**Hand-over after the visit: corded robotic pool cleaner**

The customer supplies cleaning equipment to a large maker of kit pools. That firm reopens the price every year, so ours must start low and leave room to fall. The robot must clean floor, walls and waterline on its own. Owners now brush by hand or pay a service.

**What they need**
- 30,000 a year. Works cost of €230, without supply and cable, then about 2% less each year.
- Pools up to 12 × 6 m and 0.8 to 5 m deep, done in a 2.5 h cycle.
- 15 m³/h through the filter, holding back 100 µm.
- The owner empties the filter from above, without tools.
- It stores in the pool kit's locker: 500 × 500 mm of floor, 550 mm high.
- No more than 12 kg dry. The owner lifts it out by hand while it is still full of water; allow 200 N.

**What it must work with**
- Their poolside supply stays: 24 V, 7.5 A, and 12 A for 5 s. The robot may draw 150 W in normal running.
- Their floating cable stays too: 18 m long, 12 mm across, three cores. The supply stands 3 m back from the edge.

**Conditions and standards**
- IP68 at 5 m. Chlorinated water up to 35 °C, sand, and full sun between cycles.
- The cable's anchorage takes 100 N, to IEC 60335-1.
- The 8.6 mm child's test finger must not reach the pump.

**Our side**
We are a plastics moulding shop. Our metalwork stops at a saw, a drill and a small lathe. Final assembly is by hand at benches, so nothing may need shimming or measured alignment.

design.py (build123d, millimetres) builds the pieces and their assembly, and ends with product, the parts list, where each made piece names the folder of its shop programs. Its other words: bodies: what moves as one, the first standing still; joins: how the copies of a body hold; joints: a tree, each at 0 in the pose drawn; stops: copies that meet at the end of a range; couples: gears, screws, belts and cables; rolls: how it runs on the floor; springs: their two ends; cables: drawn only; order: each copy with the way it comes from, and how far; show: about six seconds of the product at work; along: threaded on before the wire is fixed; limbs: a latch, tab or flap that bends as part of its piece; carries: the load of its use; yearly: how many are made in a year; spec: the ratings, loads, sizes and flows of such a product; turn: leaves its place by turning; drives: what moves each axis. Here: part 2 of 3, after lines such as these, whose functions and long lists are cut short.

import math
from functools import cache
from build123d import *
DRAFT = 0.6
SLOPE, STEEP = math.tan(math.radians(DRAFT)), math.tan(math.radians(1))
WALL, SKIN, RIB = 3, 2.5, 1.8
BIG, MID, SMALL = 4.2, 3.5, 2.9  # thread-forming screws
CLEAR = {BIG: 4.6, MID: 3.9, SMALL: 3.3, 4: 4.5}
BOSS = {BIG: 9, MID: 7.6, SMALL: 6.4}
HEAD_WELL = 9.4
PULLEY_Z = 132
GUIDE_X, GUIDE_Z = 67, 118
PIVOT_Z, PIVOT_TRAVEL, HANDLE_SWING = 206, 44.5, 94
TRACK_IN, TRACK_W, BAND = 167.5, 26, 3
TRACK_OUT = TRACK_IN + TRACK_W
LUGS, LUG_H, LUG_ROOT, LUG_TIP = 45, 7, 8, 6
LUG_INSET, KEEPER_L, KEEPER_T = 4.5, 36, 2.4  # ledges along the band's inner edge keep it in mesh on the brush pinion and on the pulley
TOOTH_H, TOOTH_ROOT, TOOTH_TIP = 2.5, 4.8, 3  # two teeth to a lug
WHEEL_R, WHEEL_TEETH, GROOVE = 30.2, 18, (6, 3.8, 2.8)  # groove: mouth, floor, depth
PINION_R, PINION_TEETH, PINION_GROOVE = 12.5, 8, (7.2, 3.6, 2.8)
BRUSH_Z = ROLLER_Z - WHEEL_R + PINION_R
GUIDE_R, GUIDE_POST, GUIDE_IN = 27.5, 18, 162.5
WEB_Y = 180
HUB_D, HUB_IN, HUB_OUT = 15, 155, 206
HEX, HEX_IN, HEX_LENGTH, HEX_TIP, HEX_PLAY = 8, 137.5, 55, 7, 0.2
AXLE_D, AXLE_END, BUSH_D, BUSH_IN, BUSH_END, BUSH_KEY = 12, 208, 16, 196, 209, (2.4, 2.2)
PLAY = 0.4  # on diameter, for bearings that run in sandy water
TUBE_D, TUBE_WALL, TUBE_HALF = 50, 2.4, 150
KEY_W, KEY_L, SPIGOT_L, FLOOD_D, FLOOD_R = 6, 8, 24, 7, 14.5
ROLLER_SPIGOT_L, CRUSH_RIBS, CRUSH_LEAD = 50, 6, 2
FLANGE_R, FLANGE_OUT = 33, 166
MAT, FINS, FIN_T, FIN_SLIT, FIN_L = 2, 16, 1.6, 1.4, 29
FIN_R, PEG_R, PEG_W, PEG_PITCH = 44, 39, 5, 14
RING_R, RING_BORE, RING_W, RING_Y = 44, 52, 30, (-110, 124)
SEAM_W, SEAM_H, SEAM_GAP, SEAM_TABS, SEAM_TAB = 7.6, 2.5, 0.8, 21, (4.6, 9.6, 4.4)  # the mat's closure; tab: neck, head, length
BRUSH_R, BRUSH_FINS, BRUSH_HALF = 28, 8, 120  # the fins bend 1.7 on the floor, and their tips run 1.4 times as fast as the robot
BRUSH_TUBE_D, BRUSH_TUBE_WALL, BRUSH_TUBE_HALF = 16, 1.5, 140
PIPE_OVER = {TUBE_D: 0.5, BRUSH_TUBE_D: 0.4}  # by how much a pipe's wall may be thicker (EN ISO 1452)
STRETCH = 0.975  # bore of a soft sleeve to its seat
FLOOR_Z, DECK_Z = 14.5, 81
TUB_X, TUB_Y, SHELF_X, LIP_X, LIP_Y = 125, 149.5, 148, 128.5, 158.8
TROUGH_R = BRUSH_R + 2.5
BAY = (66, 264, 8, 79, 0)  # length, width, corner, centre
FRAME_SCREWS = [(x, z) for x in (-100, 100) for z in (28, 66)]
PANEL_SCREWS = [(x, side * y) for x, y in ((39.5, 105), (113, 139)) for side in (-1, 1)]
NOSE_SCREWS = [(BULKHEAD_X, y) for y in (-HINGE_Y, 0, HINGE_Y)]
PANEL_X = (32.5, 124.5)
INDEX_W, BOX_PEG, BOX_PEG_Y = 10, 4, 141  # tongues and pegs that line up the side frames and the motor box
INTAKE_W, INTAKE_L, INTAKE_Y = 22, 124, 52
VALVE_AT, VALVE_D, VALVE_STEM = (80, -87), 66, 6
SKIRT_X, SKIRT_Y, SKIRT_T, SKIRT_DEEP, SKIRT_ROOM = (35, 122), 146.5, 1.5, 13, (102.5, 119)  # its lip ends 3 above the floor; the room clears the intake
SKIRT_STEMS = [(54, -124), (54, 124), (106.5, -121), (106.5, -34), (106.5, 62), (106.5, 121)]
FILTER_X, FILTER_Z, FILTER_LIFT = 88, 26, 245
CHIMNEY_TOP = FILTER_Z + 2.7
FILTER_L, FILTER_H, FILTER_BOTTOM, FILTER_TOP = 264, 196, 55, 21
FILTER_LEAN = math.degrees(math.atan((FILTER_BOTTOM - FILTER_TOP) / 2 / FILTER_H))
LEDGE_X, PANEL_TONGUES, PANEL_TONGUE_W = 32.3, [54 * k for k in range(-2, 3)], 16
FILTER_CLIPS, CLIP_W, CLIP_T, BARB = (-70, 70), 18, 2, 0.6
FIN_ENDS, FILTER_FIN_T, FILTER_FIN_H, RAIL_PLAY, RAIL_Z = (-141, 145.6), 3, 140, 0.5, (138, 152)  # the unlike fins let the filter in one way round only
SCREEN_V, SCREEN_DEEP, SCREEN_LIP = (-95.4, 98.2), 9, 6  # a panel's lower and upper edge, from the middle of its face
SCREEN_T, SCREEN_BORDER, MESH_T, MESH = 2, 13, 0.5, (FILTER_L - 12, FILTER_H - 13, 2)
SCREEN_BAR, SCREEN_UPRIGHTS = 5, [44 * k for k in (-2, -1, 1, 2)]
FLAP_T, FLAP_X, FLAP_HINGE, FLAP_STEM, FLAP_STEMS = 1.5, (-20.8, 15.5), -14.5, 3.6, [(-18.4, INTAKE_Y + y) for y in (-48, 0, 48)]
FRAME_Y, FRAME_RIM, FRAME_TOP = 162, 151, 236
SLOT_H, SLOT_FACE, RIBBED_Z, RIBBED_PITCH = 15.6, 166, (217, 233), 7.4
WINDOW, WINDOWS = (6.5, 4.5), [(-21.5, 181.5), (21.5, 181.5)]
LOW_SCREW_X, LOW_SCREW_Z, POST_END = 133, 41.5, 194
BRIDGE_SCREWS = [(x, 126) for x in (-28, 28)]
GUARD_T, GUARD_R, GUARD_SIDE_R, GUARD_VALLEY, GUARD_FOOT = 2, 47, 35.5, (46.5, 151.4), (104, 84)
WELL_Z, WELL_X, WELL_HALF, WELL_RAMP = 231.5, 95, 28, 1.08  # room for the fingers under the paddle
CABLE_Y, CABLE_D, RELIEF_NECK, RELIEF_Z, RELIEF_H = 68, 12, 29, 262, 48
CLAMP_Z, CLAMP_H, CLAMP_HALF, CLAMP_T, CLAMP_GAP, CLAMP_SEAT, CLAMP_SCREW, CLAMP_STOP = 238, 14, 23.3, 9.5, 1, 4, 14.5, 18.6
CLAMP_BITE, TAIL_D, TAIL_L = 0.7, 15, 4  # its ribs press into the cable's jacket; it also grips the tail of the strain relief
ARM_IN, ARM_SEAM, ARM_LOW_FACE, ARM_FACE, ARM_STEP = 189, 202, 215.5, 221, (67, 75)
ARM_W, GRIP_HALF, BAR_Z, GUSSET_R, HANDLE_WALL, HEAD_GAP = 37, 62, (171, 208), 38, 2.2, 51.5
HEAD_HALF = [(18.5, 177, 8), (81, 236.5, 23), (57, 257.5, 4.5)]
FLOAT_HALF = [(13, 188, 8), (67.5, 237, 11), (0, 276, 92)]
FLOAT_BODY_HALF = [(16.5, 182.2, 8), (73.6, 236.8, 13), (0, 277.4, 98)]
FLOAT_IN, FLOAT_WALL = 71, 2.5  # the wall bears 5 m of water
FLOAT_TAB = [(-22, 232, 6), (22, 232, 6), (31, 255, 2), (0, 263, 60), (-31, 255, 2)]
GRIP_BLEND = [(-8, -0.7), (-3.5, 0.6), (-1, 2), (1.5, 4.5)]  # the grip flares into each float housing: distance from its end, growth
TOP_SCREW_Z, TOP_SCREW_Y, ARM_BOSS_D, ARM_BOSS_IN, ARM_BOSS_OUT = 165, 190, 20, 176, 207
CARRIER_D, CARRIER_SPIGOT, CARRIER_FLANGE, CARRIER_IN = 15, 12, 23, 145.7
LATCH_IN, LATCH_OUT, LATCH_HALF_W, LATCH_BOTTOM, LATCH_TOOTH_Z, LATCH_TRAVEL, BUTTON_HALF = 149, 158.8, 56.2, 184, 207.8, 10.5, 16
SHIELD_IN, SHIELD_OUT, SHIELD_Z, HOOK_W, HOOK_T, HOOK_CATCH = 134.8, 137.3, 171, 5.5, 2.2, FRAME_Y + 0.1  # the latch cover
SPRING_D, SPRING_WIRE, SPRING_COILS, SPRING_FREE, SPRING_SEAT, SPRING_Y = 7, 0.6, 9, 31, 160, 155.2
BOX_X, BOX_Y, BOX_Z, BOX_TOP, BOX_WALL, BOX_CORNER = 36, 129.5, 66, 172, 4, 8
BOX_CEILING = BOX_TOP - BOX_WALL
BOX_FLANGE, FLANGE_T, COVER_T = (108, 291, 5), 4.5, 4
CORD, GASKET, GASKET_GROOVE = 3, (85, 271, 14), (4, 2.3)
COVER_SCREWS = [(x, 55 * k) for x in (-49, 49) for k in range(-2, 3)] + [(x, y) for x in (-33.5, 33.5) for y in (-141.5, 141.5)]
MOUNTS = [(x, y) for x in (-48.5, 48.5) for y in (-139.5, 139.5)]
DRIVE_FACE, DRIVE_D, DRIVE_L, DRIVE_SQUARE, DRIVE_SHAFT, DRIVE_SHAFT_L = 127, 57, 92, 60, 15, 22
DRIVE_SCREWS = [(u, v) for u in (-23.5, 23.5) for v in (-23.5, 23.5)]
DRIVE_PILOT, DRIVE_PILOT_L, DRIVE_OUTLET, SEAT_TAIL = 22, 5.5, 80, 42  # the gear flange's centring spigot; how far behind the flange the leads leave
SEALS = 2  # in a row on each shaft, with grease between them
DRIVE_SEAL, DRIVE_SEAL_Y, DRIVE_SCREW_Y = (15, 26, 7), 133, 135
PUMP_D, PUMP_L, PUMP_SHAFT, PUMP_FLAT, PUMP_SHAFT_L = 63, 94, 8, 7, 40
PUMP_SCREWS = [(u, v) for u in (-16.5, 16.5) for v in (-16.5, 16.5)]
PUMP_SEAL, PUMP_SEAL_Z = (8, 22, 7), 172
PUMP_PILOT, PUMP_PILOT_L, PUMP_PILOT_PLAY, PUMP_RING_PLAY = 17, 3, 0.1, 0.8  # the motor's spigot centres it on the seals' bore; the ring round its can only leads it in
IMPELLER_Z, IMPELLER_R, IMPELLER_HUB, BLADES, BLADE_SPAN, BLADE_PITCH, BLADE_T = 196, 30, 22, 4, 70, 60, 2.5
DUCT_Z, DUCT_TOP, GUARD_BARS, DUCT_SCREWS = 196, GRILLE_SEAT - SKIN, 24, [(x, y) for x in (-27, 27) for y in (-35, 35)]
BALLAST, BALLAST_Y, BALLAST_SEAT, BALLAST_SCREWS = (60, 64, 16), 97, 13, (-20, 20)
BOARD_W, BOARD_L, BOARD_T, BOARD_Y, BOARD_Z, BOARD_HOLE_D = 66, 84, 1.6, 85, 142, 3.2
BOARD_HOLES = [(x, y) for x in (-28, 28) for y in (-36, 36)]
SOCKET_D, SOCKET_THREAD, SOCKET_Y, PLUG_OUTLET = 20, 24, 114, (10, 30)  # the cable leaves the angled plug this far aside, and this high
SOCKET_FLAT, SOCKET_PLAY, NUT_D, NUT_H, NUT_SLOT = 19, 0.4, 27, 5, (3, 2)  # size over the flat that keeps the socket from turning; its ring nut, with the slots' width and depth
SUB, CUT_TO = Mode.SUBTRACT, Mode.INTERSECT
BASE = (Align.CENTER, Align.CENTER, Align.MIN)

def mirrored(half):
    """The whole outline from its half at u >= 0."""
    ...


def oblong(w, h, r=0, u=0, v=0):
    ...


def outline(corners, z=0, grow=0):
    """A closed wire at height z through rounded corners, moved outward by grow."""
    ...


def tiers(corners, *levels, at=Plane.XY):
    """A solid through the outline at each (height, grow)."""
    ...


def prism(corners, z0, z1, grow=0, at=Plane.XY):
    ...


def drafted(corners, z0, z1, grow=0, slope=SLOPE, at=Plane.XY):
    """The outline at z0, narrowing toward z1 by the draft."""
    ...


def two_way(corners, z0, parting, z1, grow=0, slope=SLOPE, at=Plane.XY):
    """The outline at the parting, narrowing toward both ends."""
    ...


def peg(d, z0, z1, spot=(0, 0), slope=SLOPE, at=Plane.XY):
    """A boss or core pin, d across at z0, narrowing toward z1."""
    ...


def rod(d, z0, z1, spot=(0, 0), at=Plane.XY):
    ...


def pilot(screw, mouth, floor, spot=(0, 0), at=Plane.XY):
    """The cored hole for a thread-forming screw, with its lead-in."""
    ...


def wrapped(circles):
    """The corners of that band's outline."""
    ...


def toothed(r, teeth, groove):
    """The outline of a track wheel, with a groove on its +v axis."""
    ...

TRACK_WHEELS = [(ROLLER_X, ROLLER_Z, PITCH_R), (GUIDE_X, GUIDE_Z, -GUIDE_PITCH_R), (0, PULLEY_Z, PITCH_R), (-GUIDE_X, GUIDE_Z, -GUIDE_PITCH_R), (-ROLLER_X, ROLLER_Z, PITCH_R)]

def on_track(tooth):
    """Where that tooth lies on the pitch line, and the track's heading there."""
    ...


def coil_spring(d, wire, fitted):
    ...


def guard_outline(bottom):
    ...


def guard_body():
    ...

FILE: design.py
def make_wheel_guard():
    face = POST_END + GUARD_T
    with BuildPart() as guard:
        add(guard_body())
        add(drafted(guard_outline(GUARD_FOOT[1] - 9), FRAME_Y, POST_END, -GUARD_T), mode=SUB)
        add(drafted(oblong(240, 20, 0, 0, GUARD_FOOT[1] - 4.5), FRAME_Y, POST_END), mode=SUB)  # the track runs out under the feet
        add([rod(CLEAR[BIG], POST_END, face, (x, GUIDE_Z)) for x in (-GUIDE_X, GUIDE_X)], mode=SUB)
        add(rod(HUB_D + 2, POST_END, face, (0, PULLEY_Z)), mode=SUB)
    return guard.part


def arm_outline(head):
    """An arm seen from the side: round about the pivot, and ending in the given half head."""
    return mirrored([(ARM_W / 2, -ARM_W / 2, ARM_W / 2)] + head)


def head_opening():
    """The top edge of a float housing's end wall, with the notch for the float's tab."""
    return mirrored([(22.6, 231.4, 6), (32, 255.5, 2), (HEAD_GAP, 247.5, 0), (HEAD_GAP + 2.5, 275, 0)])


@cache
def handle_room():
    """What the side core forms in the near half of the handle."""
    (low, high), wall, out = BAR_Z, HANDLE_WALL, ARM_SEAM + 1
    half_w, run = ARM_W / 2 - wall, out * SLOPE
    legs = [(-out - 9, -40, 0), (-ARM_IN - wall, -40, 0), (-ARM_IN - wall, low + wall, GUSSET_R + wall), (-1.2, low + wall + run, 0), (-1.2, high - wall - run, 0), (-out - 9, high - wall + 0.1, 0)]
    with BuildPart() as room:
        add(tiers(legs, (-half_w - 1, -2.4), (-half_w + 1.6, 0), (half_w - 1.6, 0), (half_w + 1, -2.4), at=Plane.YZ))
        add(drafted(arm_outline([(ARM_W / 2, 260, 0)]), out, 0, -wall, at=Plane.XZ), mode=CUT_TO)
        add(drafted(mirrored([(0, 159.3, 30)] + HEAD_HALF[1:]), out, GRIP_HALF, -wall, at=Plane.XZ).intersect(housing_zone(SKIN)).solid().cut(prism(oblong(99, 500), 150, low + 6)))
        add(drafted(mirrored([(HEAD_GAP - 0.2, 245, 0), (HEAD_GAP + 2.5, 275, 0)]), out, GRIP_HALF + 5, 1.4, at=Plane.XZ))
        add(drafted(head_opening(), GRIP_HALF + 9, GRIP_HALF - 3, at=Plane.XZ))
    return room.part


def housing_zone(inset):
    """The length of a float housing: its inner end is crowned."""
    return prism([(-90, -GRIP_HALF - 4.5 - inset, 0), (0, -GRIP_HALF - inset, 0), (90, -GRIP_HALF - 4.5 - inset, 0), (90, -230, 0), (-90, -230, 0)], 150, 280)


def handle_bores():
    """The parallel seat for the carrier's spigot, and the hole for the arm cover's upper screw."""
    return [rod(CARRIER_SPIGOT + 0.1, ARM_BOSS_IN, ARM_BOSS_OUT, at=Plane.XZ), pilot(BIG, TOP_SCREW_Y, TOP_SCREW_Y - 11.5, (0, TOP_SCREW_Z), Plane.XZ)]


def make_handle():
    (low, high), half_w = BAR_Z, ARM_W / 2
    legs = [(-ARM_SEAM - 9, -40, 0), (-ARM_IN, -40, 0), (-ARM_IN, low, GUSSET_R), (9, low, 0), (9, high, 0), (-ARM_SEAM - 9, high, 0)]
    with BuildPart() as half:
        add(tiers(legs, (-half_w - 1, -3.6), (-half_w + 2.6, -0.3), (0, 0), (half_w - 2.6, -0.3), (half_w + 1, -3.6), at=Plane.YZ))
        add(prism(arm_outline([(half_w, 260, 0)]), 0, ARM_SEAM, at=Plane.XZ), mode=CUT_TO)
        add(prism(mirrored([(HEAD_HALF[0][0], HEAD_HALF[0][1], 0)] + HEAD_HALF[1:]), GRIP_HALF, ARM_SEAM, at=Plane.XZ).intersect(housing_zone(0)).solid())
        blend = tiers(oblong(ARM_W, high - low, 3.5, 0, (low + high) / 2), *[(GRIP_HALF + y, grow) for y, grow in GRIP_BLEND], at=Plane.XZ)
        add(blend.intersect(prism(mirrored([(half_w - 3, HEAD_HALF[0][1], 0), (half_w + 12, HEAD_HALF[0][1] + 15, 0), (half_w + 12, high + 9, 0)]), 0, ARM_IN, at=Plane.XZ)).solid())
        add(rod(ARM_BOSS_D, ARM_BOSS_IN + 2, ARM_IN + 1, at=Plane.XZ))
        add(peg(ARM_BOSS_D, ARM_BOSS_IN + 2, ARM_BOSS_IN, slope=0.8, at=Plane.XZ))
        add(handle_room(), mode=SUB)
        # bosses for the two screws, and ribs that hold the float down and stop it
        add(peg(ARM_BOSS_D - 2.5, ARM_IN + 1, ARM_BOSS_OUT, at=Plane.XZ))
        gusset = rod(2 * GUSSET_R + 2, -20, 20, (-ARM_IN + GUSSET_R, low - GUSSET_R), Plane.YZ)
        add(peg(BOSS[BIG] + 0.6, ARM_IN - GUSSET_R, TOP_SCREW_Y, (0, TOP_SCREW_Z), at=Plane.XZ).cut(gusset))
        add(handle_bores(), mode=SUB)
        add([drafted(oblong(RIB + 0.4, 7.6, 0, x, 249.7), GRIP_HALF + 4, GRIP_HALF + 30, at=Plane.XZ) for x in (-59, 59)])
        add([drafted(oblong(RIB, 24, 0, x, 226), GRIP_HALF + 3.5, FLOAT_IN - 2.55, at=Plane.XZ) for x in (-38, 38)])
    with BuildPart() as handle:
        add(half.part)
        mirror(about=Plane.XZ)
    return handle.part


@cache
def arm_cover_body(inset):
    """The arm cover with its two horns; inset gives the room inside."""
    (x0, z0, r0), (x1, z1, r1), _ = FLOAT_HALF
    horns = arm_outline(HEAD_HALF + [(HEAD_GAP, 246.8, 0), (x1 + 1, z1, r1 + 0.6), (x0 + 0.25, z0 - 0.6, r0 + 0.6)])
    thick, thin = [tiers(horns, (ARM_SEAM, -inset), (face - 2.6 - 0.4 * inset, -inset - 0.2), (face - inset, -2.4 - 0.3 * inset)) for face in (ARM_FACE, ARM_LOW_FACE)]
    (v0, v1), lift = ARM_STEP, 0.4 * inset
    upper = thick.intersect(prism([(v0 + lift - 20, ARM_SEAM - 1, 0), (v0 + lift - 8, ARM_LOW_FACE - inset - 5.5, 0), (v1 + lift + 8, ARM_FACE - inset + 5.5, 0), (300, 230, 0), (300, ARM_SEAM - 1, 0)], -90, 90, at=Plane.YZ)).solid()
    return upper.fuse(thin).clean()


def make_arm_cover():
    low_seat, top_seat = ARM_LOW_FACE - 4, TOP_SCREW_Y + SKIN
    with BuildPart() as cover:
        add(arm_cover_body(0))
        add(arm_cover_body(HANDLE_WALL), mode=SUB)
        add([peg(ARM_BOSS_D - 3, ARM_LOW_FACE - 1, ARM_BOSS_OUT), peg(HEAD_WELL + 4.4, ARM_FACE - 1, TOP_SCREW_Y, (0, TOP_SCREW_Z))])
        add([peg(HEAD_WELL, low_seat, ARM_FACE, slope=-0.1), peg(HEAD_WELL - 0.5, top_seat, ARM_FACE, (0, TOP_SCREW_Z), -SLOPE)], mode=SUB)
        add([peg(CLEAR[BIG], low_seat, ARM_BOSS_OUT, slope=-SLOPE), rod(CLEAR[BIG], TOP_SCREW_Y, top_seat, (0, TOP_SCREW_Z))], mode=SUB)
    return cover.part


def float_body(inset):
    """The float: its shoulder stands behind the arm cover, its nose lies between the horns."""
    shoulder, end = ARM_SEAM - 0.3 - inset, ARM_FACE - inset
    body = drafted(mirrored(FLOAT_BODY_HALF), FLOAT_IN, shoulder, -inset)
    nose = tiers(mirrored(FLOAT_HALF), (shoulder - 5, 0.2 - inset), (end - 1.5, -inset), (end, -inset - 1.3))
    scoop = tiers(oblong(26, 20, 5, 0, 262), (ARM_FACE + 3, 6 + inset), (ARM_FACE - 7 - inset, -3 + inset))
    return body.fuse(nose).cut(scoop)


def make_float():
    with BuildPart() as cup:
        add(float_body(0))
        add(float_body(FLOAT_WALL), mode=SUB)
    return cup.part


def make_float_cap():
    edge, back = mirrored(FLOAT_BODY_HALF), FLOAT_IN - 2.4
    with BuildPart() as cap:
        add(drafted(edge, FLOAT_IN, back))
        add(drafted(edge, FLOAT_IN, FLOAT_IN + 3, -FLOAT_WALL - 0.1))  # spigot for the weld
        add(drafted(edge, FLOAT_IN + 3, FLOAT_IN, -FLOAT_WALL - 1.7), mode=SUB)
        add(drafted(FLOAT_TAB, back, GRIP_HALF + 0.5, slope=0.1))
        add(drafted(FLOAT_TAB, FLOAT_IN, GRIP_HALF + 2.7, -2.6, 0.05), mode=SUB)
    return cap.part


def make_strain_relief():
    """Stands on z = 0, the bridge's seat; the barb snaps in below it, and the clamp grips its tail. It is threaded on the cable before the plug is moulded on."""
    neck, bore, tail = RELIEF_NECK / 2, CABLE_D / 2, CLAMP_Z + CLAMP_H - TAIL_L - RELIEF_Z
    with BuildPart() as relief:
        with BuildSketch(Plane.XZ):
            Polygon((bore, tail), (TAIL_D / 2, tail), (TAIL_D / 2 + 0.05, -9), (bore + 2.5, -8), (bore + 2.7, 3.5), (neck - 3.2, 3.5), (neck - 2.8, -9), (neck - 1, -9), (neck + 0.8, -4), (neck + 0.8, -3), (neck, -3), (neck, 0), (16.5, 0), (16.5, 3), (13.5, 5.5), (10.5, RELIEF_H), (bore, RELIEF_H), align=None)
        revolve(axis=Axis.Z)
        for k in range(7):
            with Locations(*([(0, y, 8.5 + 5 * k) for y in (-14, 14)] if k % 2 == 0 else [(0, 0, 8.5 + 5 * k)])):
                Box(40, 20 if k % 2 == 0 else 10, 2.4, mode=SUB)
    return relief.part


def make_cable_clamp():
    """One of two like halves, split on z = 0, with the cable along Y. Screwed together they bite into its jacket, and bear on the bridge's stops when it is pulled."""
    face, ear, along = CLAMP_GAP / 2, CLAMP_STOP + 1.3, Plane((0, 0, 0), x_dir=(1, 0, 0), z_dir=(0, 1, 0))
    edge = mirrored([(CLAMP_HALF, 0, 1.5), (CLAMP_HALF, CLAMP_H + 3.5, 0.5), (ear + 0.5, CLAMP_H + 3.5, 0.5), (ear, CLAMP_H, 0)])
    bolt, nut = [(side * CLAMP_SCREW, CLAMP_H / 2) for side in (-1, 1)]
    with BuildPart() as bore:
        add(rod(CABLE_D, 0, CLAMP_H, at=along))
        add([rod(CABLE_D + 1, y, y + 1.6, at=along) for y in (2, 6.4)], mode=SUB)
        add([rod(CABLE_D - 2 * CLAMP_BITE, 0, CLAMP_H, at=along), rod(TAIL_D - 0.5, CLAMP_H - TAIL_L, CLAMP_H, at=along)])
    with BuildPart() as half:
        add(drafted(edge, face, CLAMP_T))
        add(drafted(oblong(2 * CLAMP_HALF - 4.2, CLAMP_H - 4, 1.5, 0, CLAMP_H / 2), CLAMP_T, CLAMP_SEAT), mode=SUB)
        add(rod(CABLE_D + 5.6, 1, CLAMP_H - 1, at=along).intersect(prism(edge, CLAMP_SEAT - 1, CLAMP_T)).solid())
        add(peg(BOSS[MID], CLAMP_SEAT, CLAMP_T + 2, nut))
        add([bore.part, pilot(MID, face, CLAMP_T + 0.3, nut), rod(CLEAR[MID], face, CLAMP_SEAT, bolt)], mode=SUB)
    return half.part


def make_carrier():
    """The shank turns and slides in the frame's slot, and is long enough for the handle to stand diagonally; the flange keeps it in."""
    shank, spigot, back = CARRIER_D / 2, CARRIER_SPIGOT / 2, LATCH_IN - 0.3
    with BuildPart() as carrier:
        with BuildSketch(Plane.XZ):
            Polygon((5, CARRIER_IN), (CARRIER_FLANGE / 2, CARRIER_IN + 0.3), (CARRIER_FLANGE / 2, back - 0.1), (shank + 0.1, back), (shank - 0.2, ARM_BOSS_IN), (spigot, ARM_BOSS_IN),
                    (spigot, ARM_BOSS_OUT - 1), (spigot - 0.7, ARM_BOSS_OUT - 0.3), (0, ARM_BOSS_OUT - 0.3), (0, 189), (2.9, 189), (3.2, ARM_BOSS_IN - 3), (4.8, ARM_BOSS_IN - 5), align=None)
        revolve(axis=Axis.Z)
        add(pilot(BIG, ARM_BOSS_OUT - 0.3, ARM_BOSS_OUT - 15.5), mode=SUB)
    return carrier.part


def latch_window():
    """The opening for the carrier: teeth on its sill hold the handle in the middle or at either end."""
    sill, head, r, end = PIVOT_Z - SLOT_H / 2, PIVOT_Z + SLOT_H / 2 + LATCH_TRAVEL, SLOT_H / 2, LATCH_HALF_W - 3
    teeth = [(r, sill, r - 0.5), (r, LATCH_TOOTH_Z, 0.8), (11.4, LATCH_TOOTH_Z, 0.8), (12, sill + 3, 1), (19, sill + 3, 1), (19.6, LATCH_TOOTH_Z, 0.8), (31.3, LATCH_TOOTH_Z, 0.8), (31.3, sill, 0.5)]
    return mirrored(teeth + [(end, sill, 4), (end, head, r)])


def make_handle_latch():
    notch = [(16.4, LATCH_BOTTOM, 1), (16.4, 194.6, 1), (26.6, 194.6, 1), (26.6, LATCH_BOTTOM, 1)]  # clears an arm of the cover
    edge = mirrored(notch + [(LATCH_HALF_W, LATCH_BOTTOM, 3), (LATCH_HALF_W, FRAME_TOP - SKIN - 0.05, 18), (BUTTON_HALF, FRAME_TOP - SKIN - 0.05, 0), (BUTTON_HALF, FRAME_TOP + LATCH_TRAVEL + 1, 3)])
    with BuildPart() as latch:
        add(drafted(edge, LATCH_IN, LATCH_OUT))
        add(drafted(latch_window(), LATCH_OUT, LATCH_IN, 0.1), mode=SUB)
        # cored out, with an apron and two cheeks that shut the spring in
        sill = mirrored([(14.3, 186.3, 1), (14.3, 196.5, 0.5), (26.9, 196.5, 0.5), (28.4, 194.6, 0.5), (28.4, 186.3, 1), (53.8, 186.3, 1), (53.8, 196, 1), (29.7, 196, 0.3),
                         (29.3, 205.6, 1), (21.6, 205.6, 1), (21, 199.1, 0.5), (8.5, 199.1, 0.8), (5, 196, 2)])
        head = mirrored([(49.5, 226.6, 0.8), (40, 231.2, 3), (BUTTON_HALF - 2.3, 231.2, 1), (BUTTON_HALF - 2.3, FRAME_TOP + LATCH_TRAVEL - 1.3, 1)])
        add([drafted(pocket, LATCH_IN, LATCH_OUT - 2.2) for pocket in (sill, head)], mode=SUB)
        add(drafted(oblong(SPRING_D + 5, 18, 1, 0, LATCH_BOTTOM - 8), LATCH_IN, LATCH_IN + 2))
        add([drafted(oblong(2, 4.5, 0, x, LATCH_BOTTOM - 1.75), LATCH_IN + 2, LATCH_OUT) for x in (-4.9, 4.9)])
    return latch.part

def make_latch_cover():
    """A tray that shuts the handle slot off from the pump's suction. It snaps into the frame's two windows, and the heads of the bridge screws lock its top."""
    back, roof, rim = FRAME_Y - WALL - 0.2, FRAME_TOP - SKIN - 0.15, CARRIER_IN - 0.4
    edge = mirrored([(LATCH_HALF_W + 0.3, SHIELD_Z, 0.5), (LATCH_HALF_W + 0.3, roof, 17.4), (BUTTON_HALF + 0.3, roof, 0), (BUTTON_HALF + 0.3, FRAME_TOP - 0.2, 0.5)])
    with BuildPart() as cover:
        add(drafted(edge, rim, SHIELD_IN))
        add(drafted(edge, rim, SHIELD_OUT, -2), mode=SUB)
        # the floor reaches the frame on both sides of the spring; four rails guide the latch
        add(drafted(oblong(2 * LATCH_HALF_W - 0.4, 2, 0, 0, SHIELD_Z + 1), rim, back))
        add(drafted(oblong(SPRING_D + 5.8, 6, 0, 0, SHIELD_Z), LATCH_IN - 0.4, back, slope=-SLOPE), mode=SUB)
        add([drafted(oblong(RIB + 0.2, high, 0, x, z), SHIELD_OUT, LATCH_IN - 0.3) for x in (-36, 36) for high, z in ((20, SHIELD_Z + 11), (13, roof - 7.5))])
        add([drafted(oblong(7, 2, 0, x, roof - 1.2), SHIELD_IN, y + 3.6) for x, y in BRIDGE_SCREWS])
        for x, z in WINDOWS:
            top = z + WINDOW[1] / 2 - 0.1
            flank = [(-HOOK_T - 0.3, SHIELD_OUT), (-0.3, SHIELD_OUT), (0, HOOK_CATCH), (BARB + 0.2, HOOK_CATCH), (BARB + 0.2, HOOK_CATCH + 0.4), (-0.6, FRAME_Y + 2), (-HOOK_T, FRAME_Y + 2)]
            hook = prism([(top + u, v, 0) for u, v in flank], x - 5, x + 5, at=Plane.YZ)
            add(hook.intersect(drafted(oblong(HOOK_W + 3.5, 20, 0, x, z), SHIELD_OUT, back).fuse(drafted(oblong(HOOK_W, 20, 0, x, z), back, FRAME_Y + 2))).solid())
            add(prism(oblong(HOOK_W + 3.5, 3, 0, x, top + 1.2), SHIELD_IN, SHIELD_OUT), mode=SUB)  # lets the mould reach the barb
    return cover.part


def make_latch_spring():
    return coil_spring(SPRING_D, SPRING_WIRE, LATCH_BOTTOM - SPRING_SEAT)


def make_track():
    """TPU of 95 Shore A, 6.2 kN a unit of strain: stretched 1 % onto its wheels it holds 60 N, and its slack side stays taut up to the rated torque."""
    line = wrapped(TRACK_WHEELS)
    with BuildPart() as track:
        with BuildSketch(Plane.XY.offset(-TRACK_W / 2)):
            add(Face(outline(line, 0, BAND / 2), [outline(line, 0, -BAND / 2)]))
            with Locations(*[Pos(u, v) * Rot(0, 0, way) for u, v, way in map(on_track, range(2 * LUGS))]):
                add(Face(outline(mirrored([(TOOTH_ROOT / 2 + 0.1, BAND / 2 - 0.3, 0), (TOOTH_TIP / 2, BAND / 2 + TOOTH_H, 0)]))))
        extrude(amount=TRACK_W)
        with BuildSketch(Plane.XY.offset(LUG_INSET - TRACK_W / 2)):
            with Locations(*[Pos(u, v) * Rot(0, 0, way) for u, v, way in map(on_track, range(0, 2 * LUGS, 2))]):
                add(Face(outline(mirrored([(LUG_TIP / 2, -BAND / 2 - LUG_H, 0.8), (LUG_ROOT / 2, -BAND / 2 + 0.6, 0)]))))
        extrude(amount=TRACK_W - LUG_INSET)
    return track.part


def spokes(count, r0, r1, z0, z1):
    """Radial ribs that stand on a wheel's web at z0."""
    return [drafted(oblong(r1 - r0, RIB + 0.2, 0, (r0 + r1) / 2), z0, z1).rotate(Axis.Z, 360 * k / count) for k in range(count)]


def make_pulley():
    rim_in, rim_out, rim = FLANGE_OUT + 0.5, POST_END - 0.3, 2 * (WHEEL_R - GROOVE[2] - 2.2)
    floor = HEX_IN + HEX_LENGTH + 0.3
    with BuildPart() as pulley:
        add(two_way(toothed(WHEEL_R, WHEEL_TEETH, GROOVE), rim_in, WEB_Y, rim_out))
        add([peg(rim, rim_in, WEB_Y - 1.5, slope=STEEP), peg(rim, rim_out, WEB_Y + 1.5, slope=STEEP)], mode=SUB)
        add([peg(HUB_D + 0.4, WEB_Y, HUB_IN), peg(HUB_D + 0.4, WEB_Y, HUB_OUT)])
        add(spokes(6, 7, rim / 2 + 0.5, WEB_Y, rim_in + 1) + spokes(6, 7, rim / 2 + 0.5, WEB_Y, rim_out - 1) + spokes(6, 7, 12, rim_in + 1, FRAME_Y + 0.3))
        with BuildSketch(Plane.XY.offset(HUB_IN)):
            RegularPolygon((HEX + HEX_PLAY) / 2, 6, major_radius=False)  # through hub and web, without draft: 10 MPa on the flanks at the rated torque
        extrude(amount=floor - HUB_IN, mode=SUB)
        add([peg(HEX + 2.2, HUB_IN, HUB_IN + 1.2, slope=1), peg(HUB_D - 5, HUB_OUT, floor + 4, slope=STEEP), peg(HUB_D - 5.4, floor + 4, floor + 2, slope=1.2)], mode=SUB)
    return pulley.part


def make_hex_pin():
    with BuildPart() as pin:
        with BuildSketch():
            RegularPolygon(HEX / 2, 6, major_radius=False)
        extrude(amount=HEX_LENGTH)
        with BuildSketch(Plane.XZ):
            Polygon((0, 0), (HEX_TIP / 2, 0), (HEX_TIP / 2 + 2, 2), (HEX_TIP / 2 + 2, HEX_LENGTH - 2), (HEX_TIP / 2, HEX_LENGTH), (0, HEX_LENGTH), align=None)
        revolve(axis=Axis.Z, mode=CUT_TO)
    return pin.part


def make_guide_wheel():
    out, rim, hub = POST_END - 0.4, 2 * (GUIDE_R - 4), GUIDE_POST + 6.4
    with BuildPart() as wheel:
        add([peg(2 * GUIDE_R, WEB_Y, GUIDE_IN + 2.5), peg(2 * GUIDE_R, WEB_Y, out)])
        add([peg(rim, GUIDE_IN + 2.5, WEB_Y - 1.5, slope=2 * SLOPE), peg(rim, out, WEB_Y + 1.5)], mode=SUB)
        add([peg(hub, WEB_Y, GUIDE_IN), peg(hub, WEB_Y, out)])
        add(spokes(12, hub / 2 - 1, rim / 2 + 0.5, WEB_Y, out - 1))
        add(peg(GUIDE_POST + 0.6 + PLAY, GUIDE_IN, out), mode=SUB)
    return wheel.part


def notched_tube(d, wall, half):
    """A pipe along Z with a notch at each end, on its +Y side, for the keys."""
    with BuildPart() as tube:
        Cylinder(d / 2, 2 * half)
        Cylinder(d / 2 - wall, 2 * half, mode=SUB)
        with BuildSketch(Plane.XZ):
            with Locations((0, -half), (0, half)):
                SlotOverall(2 * (KEY_L + KEY_W / 2), KEY_W, rotation=90)
        extrude(amount=-d, mode=SUB)
    return tube.part


def make_roller_tube():
    return notched_tube(TUBE_D, TUBE_WALL, TUBE_HALF)


def make_brush_tube():
    return notched_tube(BRUSH_TUBE_D, BRUSH_TUBE_WALL, BRUSH_TUBE_HALF)


def key(d, wall, half, root):
    """The lug that lies in a tube's notch."""
    lug = drafted(oblong(KEY_W - 0.1, wall + 2.4, 0, 0, d / 2 - wall / 2 - 1.1), root, half - KEY_L + 0.5, (root - half) * SLOPE)
    return lug.intersect(peg(d - 0.1 + 2 * (root - half) * STEEP, root, half - KEY_L, slope=STEEP)).solid()


def short_rib(crest, half):
    """A crush rib that centres a spigot at the tube's mouth."""
    return tiers([(crest - 1.6, -0.9, 0), (crest, -0.25, 0), (crest, 0.25, 0), (crest - 1.6, 0.9, 0)], (half + 0.5, 0), (half - 12, -0.13))


def long_rib(crest, half):
    """A crush rib over the whole spigot, which holds a roller's end square against the pull of the track. Its flanks lean 45 degrees, and it ends in a lead-in."""
    tip, root = half - ROLLER_SPIGOT_L + 0.6, crest - 1.6
    fall = (ROLLER_SPIGOT_L - CRUSH_LEAD) * SLOPE
    stations = [(half + 0.5, crest, 0.3), (tip + CRUSH_LEAD, crest - fall, 0.1), (tip, crest - 1.1, 0.1)]  # place, radius and half width of the crest
    return Solid.make_loft([outline([(root, root - r - w, 0), (r, -w, 0), (r, w, 0), (root, r + w - root, 0)], z) for z, r, w in stations], ruled=True)


def spigot(d, wall, half, long, rib):
    """The plug for a tube's end: it passes the narrowest bore, and its crush ribs centre it in any. The key drives it, and the side plate keeps it in."""
    bore, band, tip, slope = d - 2 * (wall + PIPE_OVER[d]) - 0.2, half - 2.4, half - long, 0.012
    return rod(bore, half + 0.5, band).fuse(peg(bore, band, tip + 0.6, slope=slope), peg(bore - 2 * (band - tip - 0.6) * slope, tip + 0.6, tip, slope=0.8),
                                            *[rib(d / 2 - wall, half).rotate(Axis.Z, 360 * k / CRUSH_RIBS) for k in range(CRUSH_RIBS)])


def make_roller_end():
    web, rim, bore = FLANGE_OUT - WALL, 2 * (WHEEL_R - GROOVE[2] - 2.2), TUBE_D - 2 * TUBE_WALL
    with BuildPart() as end:
        add(peg(2 * FLANGE_R, FLANGE_OUT, TUBE_HALF + 0.5))
        add(peg(2 * FLANGE_R - 5, TUBE_HALF, web), mode=SUB)
        add(peg(bore + 0.6, web, TUBE_HALF + 0.5, slope=STEEP))
        add(spokes(6, bore / 2 - 1, FLANGE_R - 2, web, TUBE_HALF))  # the tube's end stops on these
        add([spigot(TUBE_D, TUBE_WALL, TUBE_HALF, ROLLER_SPIGOT_L, long_rib), key(TUBE_D, TUBE_WALL, TUBE_HALF, web)])
        add(peg(bore - 5.2, TUBE_HALF - ROLLER_SPIGOT_L, web), mode=SUB)
        add(peg(KEY_W / 2, FLANGE_OUT, TUBE_HALF + 2, (0, bore / 2 - 0.4)), mode=SUB)  # cores the key's root
        add(drafted(toothed(WHEEL_R, WHEEL_TEETH, GROOVE), FLANGE_OUT, POST_END))
        add(peg(rim, POST_END, FLANGE_OUT, slope=STEEP), mode=SUB)
        add(peg(AXLE_D + 4, FLANGE_OUT, BUSH_IN - 0.3, slope=STEEP))
        add(spokes(6, 7, rim / 2 + 0.5, FLANGE_OUT, POST_END - 2), rotation=(0, 0, 180 / WHEEL_TEETH))  # they meet the rim under its grooves
        add([peg(AXLE_D + 0.1, BUSH_IN - 0.3, AXLE_END - 0.6), peg(AXLE_D - 0.15, AXLE_END - 0.6, AXLE_END, slope=1)])
        add([peg(10, web, BUSH_IN - 3.5), peg(7, BUSH_IN - 3.5, AXLE_END - 2.5)], mode=SUB)
        with PolarLocations(FLOOD_R, 6, start_angle=30 + 180 / WHEEL_TEETH):  # the tube floods and drains through these
            add(rod(FLOOD_D, web, FLANGE_OUT), mode=SUB)
    return end.part


def make_roller_bush():
    bore, r = (AXLE_D + PLAY) / 2, BUSH_D / 2
    with BuildPart() as bush:
        with BuildSketch(Plane.XZ):
            Polygon((bore + 0.5, BUSH_IN), (r + 2.5, BUSH_IN), (r + 2.5, BUSH_IN + 2), (r, BUSH_IN + 2), (r - 0.11, BUSH_END - 0.6), (r - 0.6, BUSH_END), (bore - 0.1, BUSH_END), (bore + 0.04, BUSH_IN + 0.5), align=None)
        revolve(axis=Axis.Z)
        add(drafted(oblong(*BUSH_KEY, 0, 0, r), BUSH_IN + 2, BUSH_END - 5))
    return bush.part


def make_brush_end():
    """Spigot, journal and pinion in one."""
    teeth_in = FLANGE_OUT + 0.3
    with BuildPart() as end:
        add(drafted(toothed(PINION_R, PINION_TEETH, PINION_GROOVE), teeth_in, TRACK_OUT))
        add(peg(BRUSH_TUBE_D + 0.55, teeth_in, BRUSH_TUBE_HALF))
        add([spigot(BRUSH_TUBE_D, BRUSH_TUBE_WALL, BRUSH_TUBE_HALF, SPIGOT_L, short_rib), key(BRUSH_TUBE_D, BRUSH_TUBE_WALL, BRUSH_TUBE_HALF, BRUSH_TUBE_HALF)])
        add([peg(15.6, TRACK_OUT, teeth_in + 2.5), peg(11.4, teeth_in + 2.5, BRUSH_TUBE_HALF + 2.5), peg(8, BRUSH_TUBE_HALF - SPIGOT_L, BRUSH_TUBE_HALF)], mode=SUB)
    return end.part


def finned_sleeve(bore, half, tip, fins, zones, pegs):
    """A soft sleeve along Z. In each zone its fins are slit into flaps, and pegs may stand between the rows."""
    root = bore / 2 + MAT
    with BuildPart() as row:
        for z0, z1 in zones:
            flaps, studs = max(round((z1 - z0) / FIN_L), 1), max(round((z1 - z0) / PEG_PITCH), 1)
            with Locations(*[(root - 0.5, 0, z0 + (z1 - z0) * (k + 0.5) / flaps) for k in range(flaps)]):
                Box(tip - root + 0.45, FIN_T, (z1 - z0) / flaps - FIN_SLIT, align=(Align.MIN, Align.CENTER, Align.CENTER))
            if pegs:
                with Locations(*[Rot(0, 0, 180 / fins) * Pos(root - 0.5, 0, z0 + (z1 - z0) * (k + 0.5) / studs) for k in range(studs)]):
                    Box(PEG_R - root + 0.5, PEG_W, FIN_T, align=(Align.MIN, Align.CENTER, Align.CENTER))
    with BuildPart() as sleeve:
        Cylinder(root, 2 * half)
        Cylinder(bore * STRETCH / 2, 2 * half, mode=SUB)
        with PolarLocations(0, fins, start_angle=180 / fins):
            add(row.part)
    return sleeve.part


def make_brush_mat():
    """Wrapped round the tube and closed by a row of dovetailed tabs, so that it is changed with the roller in place; the climbing rings go over the seam."""
    edges = [-TUBE_HALF, *[y + side * RING_W / 2 for y in RING_Y for side in (-1, 1)], TUBE_HALF]
    zones, root, (neck, head, long) = list(zip(edges[::2], edges[1::2])), TUBE_D / 2 + MAT, SEAM_TAB
    tabs = [(v * long / 2, (k + 0.5) * 2 * TUBE_HALF / SEAM_TABS - TUBE_HALF + u / 2, 0) for k in range(SEAM_TABS) for u, v in ((-neck, -1), (-head, 1), (head, 1), (neck, -1))]
    one_edge = [(-20, -TUBE_HALF - 5, 0), (-long / 2, -TUBE_HALF - 5, 0), *tabs, (-long / 2, TUBE_HALF + 5, 0), (-20, TUBE_HALF + 5, 0)]
    with BuildPart() as seam:
        add(prism(one_edge, TUBE_D / 2 - 3, FIN_R, SEAM_GAP / 2, Plane.YZ))
        add(prism(one_edge, TUBE_D / 2 - 3, FIN_R, -SEAM_GAP / 2, Plane.YZ), mode=SUB)
        Box(2 * FIN_R, SEAM_W, 2 * TUBE_HALF + 2, mode=CUT_TO)
    with BuildPart() as mat:
        add(finned_sleeve(TUBE_D, TUBE_HALF, FIN_R, FINS, zones, True))
        add(prism(oblong(SEAM_W, 2 * TUBE_HALF), root + SEAM_H, FIN_R, at=Plane.YZ), mode=SUB)
        add([prism(oblong(SEAM_W, z1 - z0 - FIN_SLIT, 0, 0, (z0 + z1) / 2), root - 1, root + SEAM_H, at=Plane.YZ) for z0, z1 in zones])
        add(seam.part, mode=SUB)
    return mat.part


def make_active_brush():
    return finned_sleeve(BRUSH_TUBE_D, BRUSH_HALF, BRUSH_R, BRUSH_FINS, [(-BRUSH_HALF, BRUSH_HALF)], False)


def make_climbing_ring():
    with BuildPart() as ring:
        Cylinder(RING_R, RING_W)
        Cylinder(RING_BORE / 2, RING_W, mode=SUB)
    return ring.part


def trough(grow):
    """The tunnel for the active brush, open below."""
    r, top = TROUGH_R + grow, BRUSH_Z + TROUGH_R + grow
    arch = prism(mirrored([(r + 0.7, 0, 0), (r, top, r)]), -160, 160, at=Plane.XZ)
    return arch.intersect(drafted(oblong(99, 2 * (TUB_Y - WALL + grow)), FLOOR_Z - 1 - (grow < 1), top + 1)).solid()


def make_chassis():
    tub, floor, ends = oblong(2 * TUB_X, 2 * TUB_Y, 5), FLOOR_Z + WALL, (-1, 1)
    with BuildPart() as chassis:
        add(drafted(tub, FLOOR_Z, DECK_Z, slope=-SLOPE))
        add([prism(oblong(2 * SHELF_X, 2 * TUB_Y + 1.6, 3), DECK_Z - WALL, DECK_Z), tiers(oblong(2 * LIP_X, 2 * LIP_Y, 2), (DECK_Z - WALL, 0), (DECK_Z - WALL / 2, 0), (DECK_Z, -1.2))])
        # notches for the side frames' tongues; the lip and the bosses have lead-ins for the frames
        add([prism(oblong(INDEX_W + 0.1, 10, 0, 0, side * (FRAME_RIM + 6.5)), DECK_Z - WALL, DECK_Z) for side in ends], mode=SUB)
        for side in ends:
            face = side * (FRAME_Y - WALL)
            add([peg(BOSS[BIG], face - side * 0.8, side * (TUB_Y - 1), spot, -SLOPE, Plane.XZ).fuse(peg(BOSS[BIG], face - side * 0.8, face, spot, 1, Plane.XZ)) for spot in FRAME_SCREWS])
        add(drafted(tub, floor, DECK_Z, -WALL, -SLOPE), mode=SUB)
        add(trough(WALL).intersect(prism(oblong(99, 2 * TUB_Y - 2), FLOOR_Z, 60)).solid())
        add(trough(0), mode=SUB)
        add(prism(mirrored([(9.7, 0, 0), (9.3, BRUSH_Z + 9.3, 9.3)]), -160, 160, at=Plane.XZ), mode=SUB)
        add([drafted(oblong(*BAY[:3], side * BAY[3]), FLOOR_Z, floor) for side in ends], mode=SUB)
        # posts for the motor unit, on hollow pedestals against the side walls
        for x, y in MOUNTS:
            seat, pedestal = BOX_Z - COVER_T, oblong(13, 15.5, 3, x, math.copysign(TUB_Y - 8.5, y))
            add([drafted(pedestal, floor, seat - 12), peg(BOSS[BIG], seat - 12, seat, (x, y))])
            add([pilot(BIG, seat, seat - 12.5, (x, y)), drafted(pedestal, FLOOR_Z, seat - 15, -2.5)], mode=SUB)
        for side in ends:
            tip = BOX_Z + FLANGE_T - 1.5
            add([peg(BOX_PEG - 0.1, tip, BRUSH_Z + TROUGH_R + 2, (0, side * BOX_PEG_Y), -SLOPE), peg(BOX_PEG - 0.1, tip, tip + 1, (0, side * BOX_PEG_Y), 0.8)])
            add([peg(BOSS[MID], floor, floor + 11, (side * x, y)) for x, y in PANEL_SCREWS])
            add([pilot(MID, FLOOR_Z, FLOOR_Z + 12, (side * x, y)) for x, y in PANEL_SCREWS], mode=SUB)
            add([pilot(BIG, side * (FRAME_Y - WALL), side * (TUB_Y - 1), spot, Plane.XZ) for spot in FRAME_SCREWS], mode=SUB)
            add([rod(CLEAR[BIG], DECK_Z - WALL, DECK_Z, (side * x, y)) for x, y in NOSE_SCREWS], mode=SUB)
    return chassis.part


def make_bottom_panel():
    """The chimney reaches into the filter's floor; the filter stands on the four ribs."""
    (x0, x1), under = PANEL_X, FLOOR_Z - SKIN
    intake, mouth = oblong(INTAKE_W, INTAKE_L, 3, FILTER_X, INTAKE_Y), CHIMNEY_TOP
    with BuildPart() as panel:
        add(drafted(oblong(x1 - x0, 2 * TUB_Y - 1, 5, (x0 + x1) / 2), FLOOR_Z, under, slope=0.4))
        add(tiers(intake, (FLOOR_Z, 2.2), (mouth - 1, 2.05), (mouth, 1.1)))
        add(tiers(intake, (under, 1.5), (FLOOR_Z, 0), (mouth, -0.15)), mode=SUB)
        add([drafted(oblong(48, RIB, 0, FILTER_X - 3, y), FLOOR_Z, FILTER_Z) for y in (-126, -48, -20, 126)])
        with Locations(VALVE_AT):
            add(rod(VALVE_STEM, under, FLOOR_Z), mode=SUB)
            with PolarLocations(0, 6):
                add(prism([(8, -2.4, 2), (26, -12.6, 3), (28.5, 0, 20), (26, 12.6, 3), (8, 2.4, 2)], under, FLOOR_Z), mode=SUB)
        add([rod(CLEAR[MID], under, FLOOR_Z, spot) for spot in PANEL_SCREWS], mode=SUB)
        add([rod(FLAP_STEM, under, FLOOR_Z, spot) for spot in SKIRT_STEMS], mode=SUB)
    return panel.part


def make_skirt():
    """Its flange lies under the bottom panel, on z = 0, and barbed stems button it on. The soft lip round three sides keeps the pump's suction under the body."""
    (x0, x1), t = SKIRT_X, SKIRT_T
    edge, inside, room = [[(back, -half, 0), (front, -half, r), (front, half, r), (back, half, 0)]
                          for back, front, half, r in ((x0, x1, SKIRT_Y, 4), (x0 - 5, x1 - t, SKIRT_Y - t, 2.5), (x0 - 5, *SKIRT_ROOM, 3))]
    with BuildPart() as skirt:
        add(drafted(edge, 0, -SKIRT_DEEP))
        add(drafted(inside, -t, -SKIRT_DEEP - 1, slope=-SLOPE), mode=SUB)
        add(prism(room, -t - 1, 1), mode=SUB)
        add([rod(VALVE_D + 4, -t - 1, 1, VALVE_AT)] + [rod(HEAD_WELL, -t - 1, 1, spot) for spot in PANEL_SCREWS[2:]], mode=SUB)  # clears the drain valve and two screw heads
        for spot in SKIRT_STEMS:
            add([rod(FLAP_STEM, -t / 2, SKIN, spot), peg(FLAP_STEM + 1.2, SKIN, SKIN + 3.5, spot, 0.3)])
    return skirt.part


def make_drain_valve():
    """Suction holds the disc against the panel; water in the lifted robot bends it open."""
    stem = VALVE_STEM / 2
    with BuildPart() as valve:
        with BuildSketch(Plane.XZ):
            Polygon((0, -2.4), (8, -2.4), (VALVE_D / 2, -1), (VALVE_D / 2, 0), (stem, 0), (stem, SKIN), (stem + 0.7, SKIN), (stem + 0.7, SKIN + 0.6), (stem - 1.2, SKIN + 5), (0, SKIN + 5), align=None)
        revolve(axis=Axis.Z)
    return valve.part


def screen_plane(side):
    """A sloping face of the filter frame: Z points out of it, Y up it."""
    a = math.radians(FILTER_LEAN)
    return Plane((side * (FILTER_BOTTOM + FILTER_TOP) / 4, 0, FILTER_H / 2), x_dir=(0, side, 0), z_dir=(side * math.cos(a), 0, math.sin(a)))


def filter_ports():
    """The chamfered intake, the holes for the flap's stems and the slots for the panels' tongues, in the filter's floor."""
    intake = tiers(oblong(INTAKE_W, INTAKE_L, 3, 0, INTAKE_Y), (0, 3.2), (0.8, 2.4), (WALL + 1, 2.36))
    slots = [drafted(oblong(SCREEN_T + 0.7, PANEL_TONGUE_W + 1, 0, side * (FILTER_BOTTOM / 2 + 0.85), y), 0, WALL + 1) for side in (-1, 1) for y in PANEL_TONGUES]
    return [intake, *slots] + [rod(FLAP_STEM, 0, WALL + 1, spot) for spot in FLAP_STEMS]


def make_filter_frame():
    """Its two fins run in the side frames' rails, and the shut lid keeps it down by the ridge on its top."""
    edge, half, t = oblong(FILTER_L, FILTER_H, 3, 0, FILTER_H / 2), LEDGE_X + 1, FILTER_FIN_T / 2
    face = FILTER_BOTTOM / 2 - 2.5 * math.tan(math.radians(FILTER_LEAN))
    with BuildPart() as frame:
        add(two_way(oblong(FILTER_L, FILTER_H + 2, 3, 0, FILTER_H / 2 - 1), -half, 0, half, at=Plane.YZ))
        add(prism(mirrored([(LEDGE_X, 0, 0), (LEDGE_X, 2.5, 0), (face, 2.6, 0), (FILTER_TOP / 2, FILTER_H, 0)]), -140, 140, at=Plane.XZ), mode=CUT_TO)
        add(two_way(edge, -half, 0, half, -WALL, -SLOPE, Plane.YZ), mode=SUB)
        for end in FIN_ENDS:
            root = math.copysign(FILTER_L / 2 - 1, end)
            add(two_way([(root, 0, 0), (end, 0, 0), (end, FILTER_FIN_H, 3), (root, FILTER_FIN_H + 12, 0)], -t, 0, t, at=Plane.YZ))
        # ridge and two finger loops, with the clips' places between them
        gap = FILTER_CLIPS[1] - CLIP_W / 2 - 0.2, FILTER_CLIPS[1] + CLIP_W / 2 + 0.2
        ridge = WELL_Z - SKIN - 0.5 - FILTER_Z
        add(two_way(mirrored([(gap[0], FILTER_H - 1, 0), (gap[0], ridge, 2)]), -t, 0, t, at=Plane.YZ))
        for side in (-1, 1):
            add(two_way(mirrored([(21, -1, 0), (21, 20, 8)]), -t, 0, t, at=Plane.YZ).cut(prism(oblong(33, 14, 5, 0, 8.5), -2, 2, at=Plane.YZ)).translate((0, side * (gap[1] + 21), FILTER_H)))
        add(filter_ports(), mode=SUB)
    return frame.part


def make_filter_panel():
    """Its back lies on z = 0, and the mesh is bonded behind the star of ribs and the uprights. Five tongues hook it into the frame's floor,
    two clips hold its top, and its lip stays in the frame when a clogged mesh bows it."""
    (low, high), w, lip = SCREEN_V, FILTER_L - 1, FILTER_L - 2 * WALL - 0.2
    h, middle = high - low, (low + high) / 2
    open_w, open_h = w - 2 * SCREEN_BORDER, h - 2 * SCREEN_BORDER
    slant = math.degrees(math.atan2(open_h, open_w))
    star = [(0, w - 2), (90, h - 2), *[(a, math.hypot(open_w, open_h) + 2 * SCREEN_BORDER + 3.4) for a in (-slant, slant)]]
    with BuildPart() as ribs:
        add(drafted(oblong(w, h, 3), SCREEN_T, SCREEN_DEEP))
        add(drafted(oblong(w, h, 3), SCREEN_DEEP, SCREEN_T, -RIB), mode=SUB)
        add(drafted(oblong(w - 2, RIB, 0, 0, open_h / 2 + RIB / 2), SCREEN_T, SCREEN_DEEP))
        add([drafted(oblong(long, RIB - 0.2), SCREEN_T, SCREEN_DEEP).rotate(Axis.Z, angle) for angle, long in star])
        add([drafted(oblong(RIB - 0.2, h - 2, 0, x), SCREEN_T, SCREEN_DEEP) for x in SCREEN_UPRIGHTS])
        add(prism([(-h / 2 - 1, 4.4, 0), (52 - h / 2, SCREEN_DEEP + 0.1, 0), (-h / 2 - 1, SCREEN_DEEP + 1, 0)], -w, w, at=Plane.YZ), mode=SUB)  # keeps within the floor's ledge
    with BuildPart() as panel:
        with BuildSketch():
            with Locations((0, middle)):
                RectangleRounded(w, h, 3)
                RectangleRounded(open_w, open_h, 3, mode=SUB)
                for angle, long in star:
                    Rectangle(long - SCREEN_BORDER, SCREEN_BAR, rotation=angle)
                with Locations(*[(x, 0) for x in SCREEN_UPRIGHTS]):
                    Rectangle(SCREEN_BAR, h - SCREEN_BORDER)
            with Locations(*[(y, low) for y in PANEL_TONGUES]):
                RectangleRounded(PANEL_TONGUE_W, 5.6, 1.5)
        extrude(amount=SCREEN_T)
        add(Pos(0, middle) * ribs.part)
        # the lip's lower edge rises with the frame's floor
        top, rise = high - WALL + 0.05, SCREEN_LIP * math.tan(math.radians(FILTER_LEAN + DRAFT))
        add(Solid.make_loft([outline(mirrored([(lip / 2, low + up, 0.5), (lip / 2, top, 0.5)]), z, z * SLOPE) for z, up in ((0, 0), (-SCREEN_LIP, rise))], ruled=True))
        add(drafted(mirrored([(lip / 2 - RIB, low + RIB + 0.4, 0.5), (lip / 2 - RIB, top - RIB, 0.5)]), 0, -SCREEN_LIP, slope=-SLOPE), mode=SUB)
    return panel.part


def make_filter_clip():
    """Straddles the frame and ties the tops of both panels together. A finger under either flared end lifts it off."""
    top, deep = SCREEN_V[1], SCREEN_DEEP + 0.05
    under = top - SCREEN_BORDER - 0.1
    leg = [(deep, top + 0.15, 0), (deep, under, 0), (deep - BARB - 0.25, under - 0.3, 0), (deep - BARB - 0.25, under - 1, 0), (deep + 3.6, under - 8.5, 0.6), (deep + 5.2, under - 7.6, 0.6),
           (deep + CLIP_T, under - 2, 3), (deep + CLIP_T, top - 4, 5), (deep + CLIP_T + 1.2, top + 3.4, 2)]
    spots = [(screen_plane(1).from_local_coords((0, v, n)), r) for n, v, r in leg]
    with BuildPart() as clip:
        add(two_way(mirrored([(spot.X, spot.Z, r) for spot, r in spots]), -CLIP_W / 2, 0, CLIP_W / 2, at=Plane.XZ))
    return clip.part


def make_filter_mesh():
    with BuildPart() as mesh:
        with BuildSketch():
            RectangleRounded(*MESH)
        extrude(amount=MESH_T)
    return mesh.part


def make_intake_flap():
    """Lies on z = 0 and bends at its thin strip; three barbed stems button it to the filter's floor."""
    x0, x1 = FLAP_X
    with BuildPart() as flap:
        add(prism(oblong(x1 - x0, INTAKE_L + 10, 2, (x0 + x1) / 2, INTAKE_Y), 0, FLAP_T))
        add(prism(oblong(3, 200, 0, FLAP_HINGE, INTAKE_Y), 0.8, FLAP_T), mode=SUB)
        for spot in FLAP_STEMS:
            add([rod(FLAP_STEM, 0, -WALL, spot), peg(FLAP_STEM + 1.2, -WALL, -WALL - 3.5, spot, 0.3)])
    return flap.part


def seal_seat(seal, floor, neck, spot=(0, 0), at=Plane.XY):
    """The bore for a shaft's seals with its lead-in, and the hole under it; one core pin forms both."""
    _, bore, wide = seal
    top = floor + SEALS * wide + 1
    return [rod(bore, floor, top, spot, at), peg(bore + 0.8, top, top - 1, spot, 0.4, at), rod(neck, floor, floor - 9, spot, at)]


def peg_holes(d, z0, z1):
    """A round hole and a slot for the chassis' pegs."""
    return [rod(d, z0, z1, (0, -BOX_PEG_Y)), prism(oblong(d, d + 1, d / 2, 0, BOX_PEG_Y), z0, z1)]


def drive_ports():
    """The holes for the drive motor in the box's near end."""
    return seal_seat(DRIVE_SEAL, DRIVE_SEAL_Y, DRIVE_PILOT + 0.2, (0, PULLEY_Z), Plane.XZ) + [rod(CLEAR[4], DRIVE_FACE, DRIVE_SCREW_Y, (u, PULLEY_Z + v), Plane.XZ) for u, v in DRIVE_SCREWS]


def socket_stem(z0, z1, grow=0, slope=0):
    """The socket's stem, or the hole for it. The flat faces the way that the cable leaves the plug."""
    flat = oblong(SOCKET_D, 4, 0, 0, SOCKET_D / 2 - SOCKET_FLAT - grow - 2)
    return peg(SOCKET_D + 2 * grow, z0, z1, slope=slope).cut(drafted(flat, z0, z1, slope=-slope))

def make_motor_box():
    """Open below; the drive shaft leaves through the near end, the pump shaft through the top."""
    room, flange_top = oblong(2 * BOX_X, 2 * BOX_Y, BOX_CORNER), BOX_Z + FLANGE_T
    posts = [(x, BOARD_Y + y) for x, y in BOARD_HOLES]
    with BuildPart() as box:
        add(drafted(room, BOX_TOP, BOX_Z, BOX_WALL, -SLOPE))
        add(drafted(oblong(*BOX_FLANGE), BOX_Z, flange_top))
        add([peg(BOSS[MID], flange_top, flange_top + 8.5, spot) for spot in COVER_SCREWS])
        add(peg(DRIVE_SEAL[1] + 6, BOX_Y, DRIVE_SEAL_Y + SEALS * DRIVE_SEAL[2] + 1, (0, PULLEY_Z), at=Plane.XZ))
        add([peg(10.4, BOX_Y, DRIVE_SCREW_Y, (u, PULLEY_Z + v), at=Plane.XZ) for u, v in DRIVE_SCREWS])
        add(peg(PUMP_SEAL[1] + 6, BOX_TOP, PUMP_SEAL_Z + SEALS * PUMP_SEAL[2] + 1))
        add([peg(BOSS[MID] + 1, BOX_TOP, DUCT_Z, spot) for spot in DUCT_SCREWS])
        add(drafted(room, BOX_CEILING, BOX_Z, slope=-SLOPE), mode=SUB)
        # seats for the pump motor and the board
        add(peg(PUMP_D + 5, BOX_CEILING, BOX_CEILING - 3))
        add(peg(PUMP_D + PUMP_RING_PLAY, BOX_CEILING - 3, BOX_CEILING), mode=SUB)
        add([peg(8.4, BOX_CEILING, BOARD_Z, spot) for spot in posts])
        for spot in posts:
            add([pilot(SMALL, BOARD_Z, BOARD_Z + 9, spot), peg(4.2, BOX_TOP, BOARD_Z + 12, spot)], mode=SUB)
        # seal seats and holes
        add(drive_ports() + seal_seat(PUMP_SEAL, PUMP_SEAL_Z, PUMP_PILOT + PUMP_PILOT_PLAY), mode=SUB)
        add([rod(CLEAR[4], BOX_CEILING, BOX_TOP, spot) for spot in PUMP_SCREWS], mode=SUB)
        add(Pos(0, SOCKET_Y) * socket_stem(BOX_TOP, BOX_CEILING, SOCKET_PLAY / 2, SLOPE), mode=SUB)
        add(peg_holes(BOX_PEG + 0.05, BOX_Z, flange_top), mode=SUB)
        add([pilot(MID, DUCT_Z, DUCT_Z - 12, spot) for spot in DUCT_SCREWS] + [peg(4, BOX_CEILING, DUCT_Z - 15, spot) for spot in DUCT_SCREWS], mode=SUB)
        add([pilot(MID, BOX_Z, BOX_Z + 10.5, spot) for spot in COVER_SCREWS] + [rod(CLEAR[BIG], BOX_Z, flange_top, spot) for spot in MOUNTS], mode=SUB)
        width, depth = GASKET_GROOVE
        add(prism(oblong(*GASKET), BOX_Z, BOX_Z + depth, width / 2).cut(prism(oblong(*GASKET), BOX_Z, BOX_Z + depth, -width / 2)), mode=SUB)
    return box.part


def make_motor_seat():
    """A wedge that takes up the draft of the box's wall; it lies on the drive motor's flange, round its spigot. The tail lets it in thick edge down only."""
    wall = Plane((0, BOX_CEILING - PULLEY_Z, BOX_Y - DRIVE_FACE), x_dir=(1, 0, 0), z_dir=(0, SLOPE, 1))
    half = DRIVE_SQUARE / 2 - 2
    with BuildPart() as seat:
        add(drafted(mirrored([(8, -SEAT_TAIL, 3), (8, -half - 1, 2), (half, -half - 1, 4), (half, half + 1, 4)]), 0, 4))
        split(bisect_by=wall, keep=Keep.BOTTOM)
        add([peg(DRIVE_PILOT + 0.5, 0, 4, slope=STEEP)] + [rod(CLEAR[4], 0, 4, spot) for spot in DRIVE_SCREWS], mode=SUB)
    return seat.part


def make_box_cover():
    """Its face lies on z = 0; the ribbed spigot enters the box."""
    room, grow = oblong(2 * BOX_X, 2 * BOX_Y, BOX_CORNER), (BOX_CEILING - BOX_Z) * SLOPE - 0.3
    with BuildPart() as cover:
        add(drafted(oblong(*BOX_FLANGE), 0, -COVER_T))
        add(tiers(room, (0, grow), (4.4, grow - 0.1), (5, grow - 0.6)))
        add(drafted(room, 5, 0, grow - 2.6), mode=SUB)
        with GridLocations(0, 36, 1, 7):
            add(drafted(oblong(2 * BOX_X - 2, 2.2), 0, 4))
        add(drafted(oblong(2.4, BALLAST[1] - 10, 0, 0, BALLAST_Y), 0, BALLAST_SEAT))
        for spot in [(x, BALLAST_Y) for x in BALLAST_SCREWS]:
            add(peg(BOSS[BIG], 0, BALLAST_SEAT, spot))
            add(pilot(BIG, BALLAST_SEAT, -0.5, spot), mode=SUB)
        add([rod(CLEAR[MID], -COVER_T, 0, spot) for spot in COVER_SCREWS] + [rod(CLEAR[BIG], -COVER_T, 0, spot) for spot in MOUNTS] + peg_holes(BOX_PEG + 0.6, -COVER_T, 0), mode=SUB)
    return cover.part


def make_ballast():
    """Without the two blocks the flooded robot would float; with them it weighs 0.7 kg under water. Both lie opposite the drive motor, and trim it level."""
    with BuildPart() as block:
        Box(*BALLAST, align=BASE)
        with Locations(*[(x, 0) for x in BALLAST_SCREWS]):
            Hole(CLEAR[4] / 2)
    return block.part


def blade(r0, r1, low, high, over=0):
    """The screw surface of the first blade, from low to high about its middle."""
    angles = [(BLADE_SPAN + 2 * over) * k / 6 - over for k in range(7)]
    return Solid.make_loft([outline(oblong(r1 - r0, high - low, 0, (r0 + r1) / 2, (low + high) / 2)).transformed(rotate=(90, 0, 0)).rotate(Axis.Z, -a).translate((0, 0, 5 + BLADE_PITCH * a / 360)) for a in angles])


def shaft_end(grow, z0, z1, slope):
    """The pump shaft's end with its flat."""
    flat = oblong(4, 12, 0, PUMP_FLAT - PUMP_SHAFT / 2 + grow + 2)
    return peg(PUMP_SHAFT + 2 * grow, z0, z1, slope=slope).cut(drafted(flat, z0, z1, slope=-slope))


IMPELLER_SEAT = BOX_CEILING + PUMP_SHAFT_L - IMPELLER_Z
IMPELLER_TOP = IMPELLER_SEAT + 8


def make_impeller():
    """It turns anticlockwise, seen from above."""
    top = IMPELLER_TOP
    with BuildPart() as impeller:
        add(peg(IMPELLER_HUB, 0, top, slope=STEEP))
        with PolarLocations(0, BLADES):
            add(peg(IMPELLER_HUB + 0.1, 0, top, slope=-STEEP).intersect(blade(5, IMPELLER_R, -30, 0)).solid())  # under a blade the hub's draft runs the other way
            add(blade(IMPELLER_HUB / 2 - 1, IMPELLER_R, -BLADE_T / 2, BLADE_T / 2))
        add(peg(IMPELLER_HUB - 4.6, 0, IMPELLER_SEAT, slope=STEEP), mode=SUB)
        add(peg(PUMP_SHAFT + 4.8, IMPELLER_SEAT, 2, slope=STEEP))
        add([shaft_end(0.16, 2, IMPELLER_SEAT, 0.013), rod(CLEAR[4], IMPELLER_SEAT, top), peg(IMPELLER_HUB - 5.4, top, IMPELLER_SEAT + WALL, slope=STEEP)], mode=SUB)
    return impeller.part
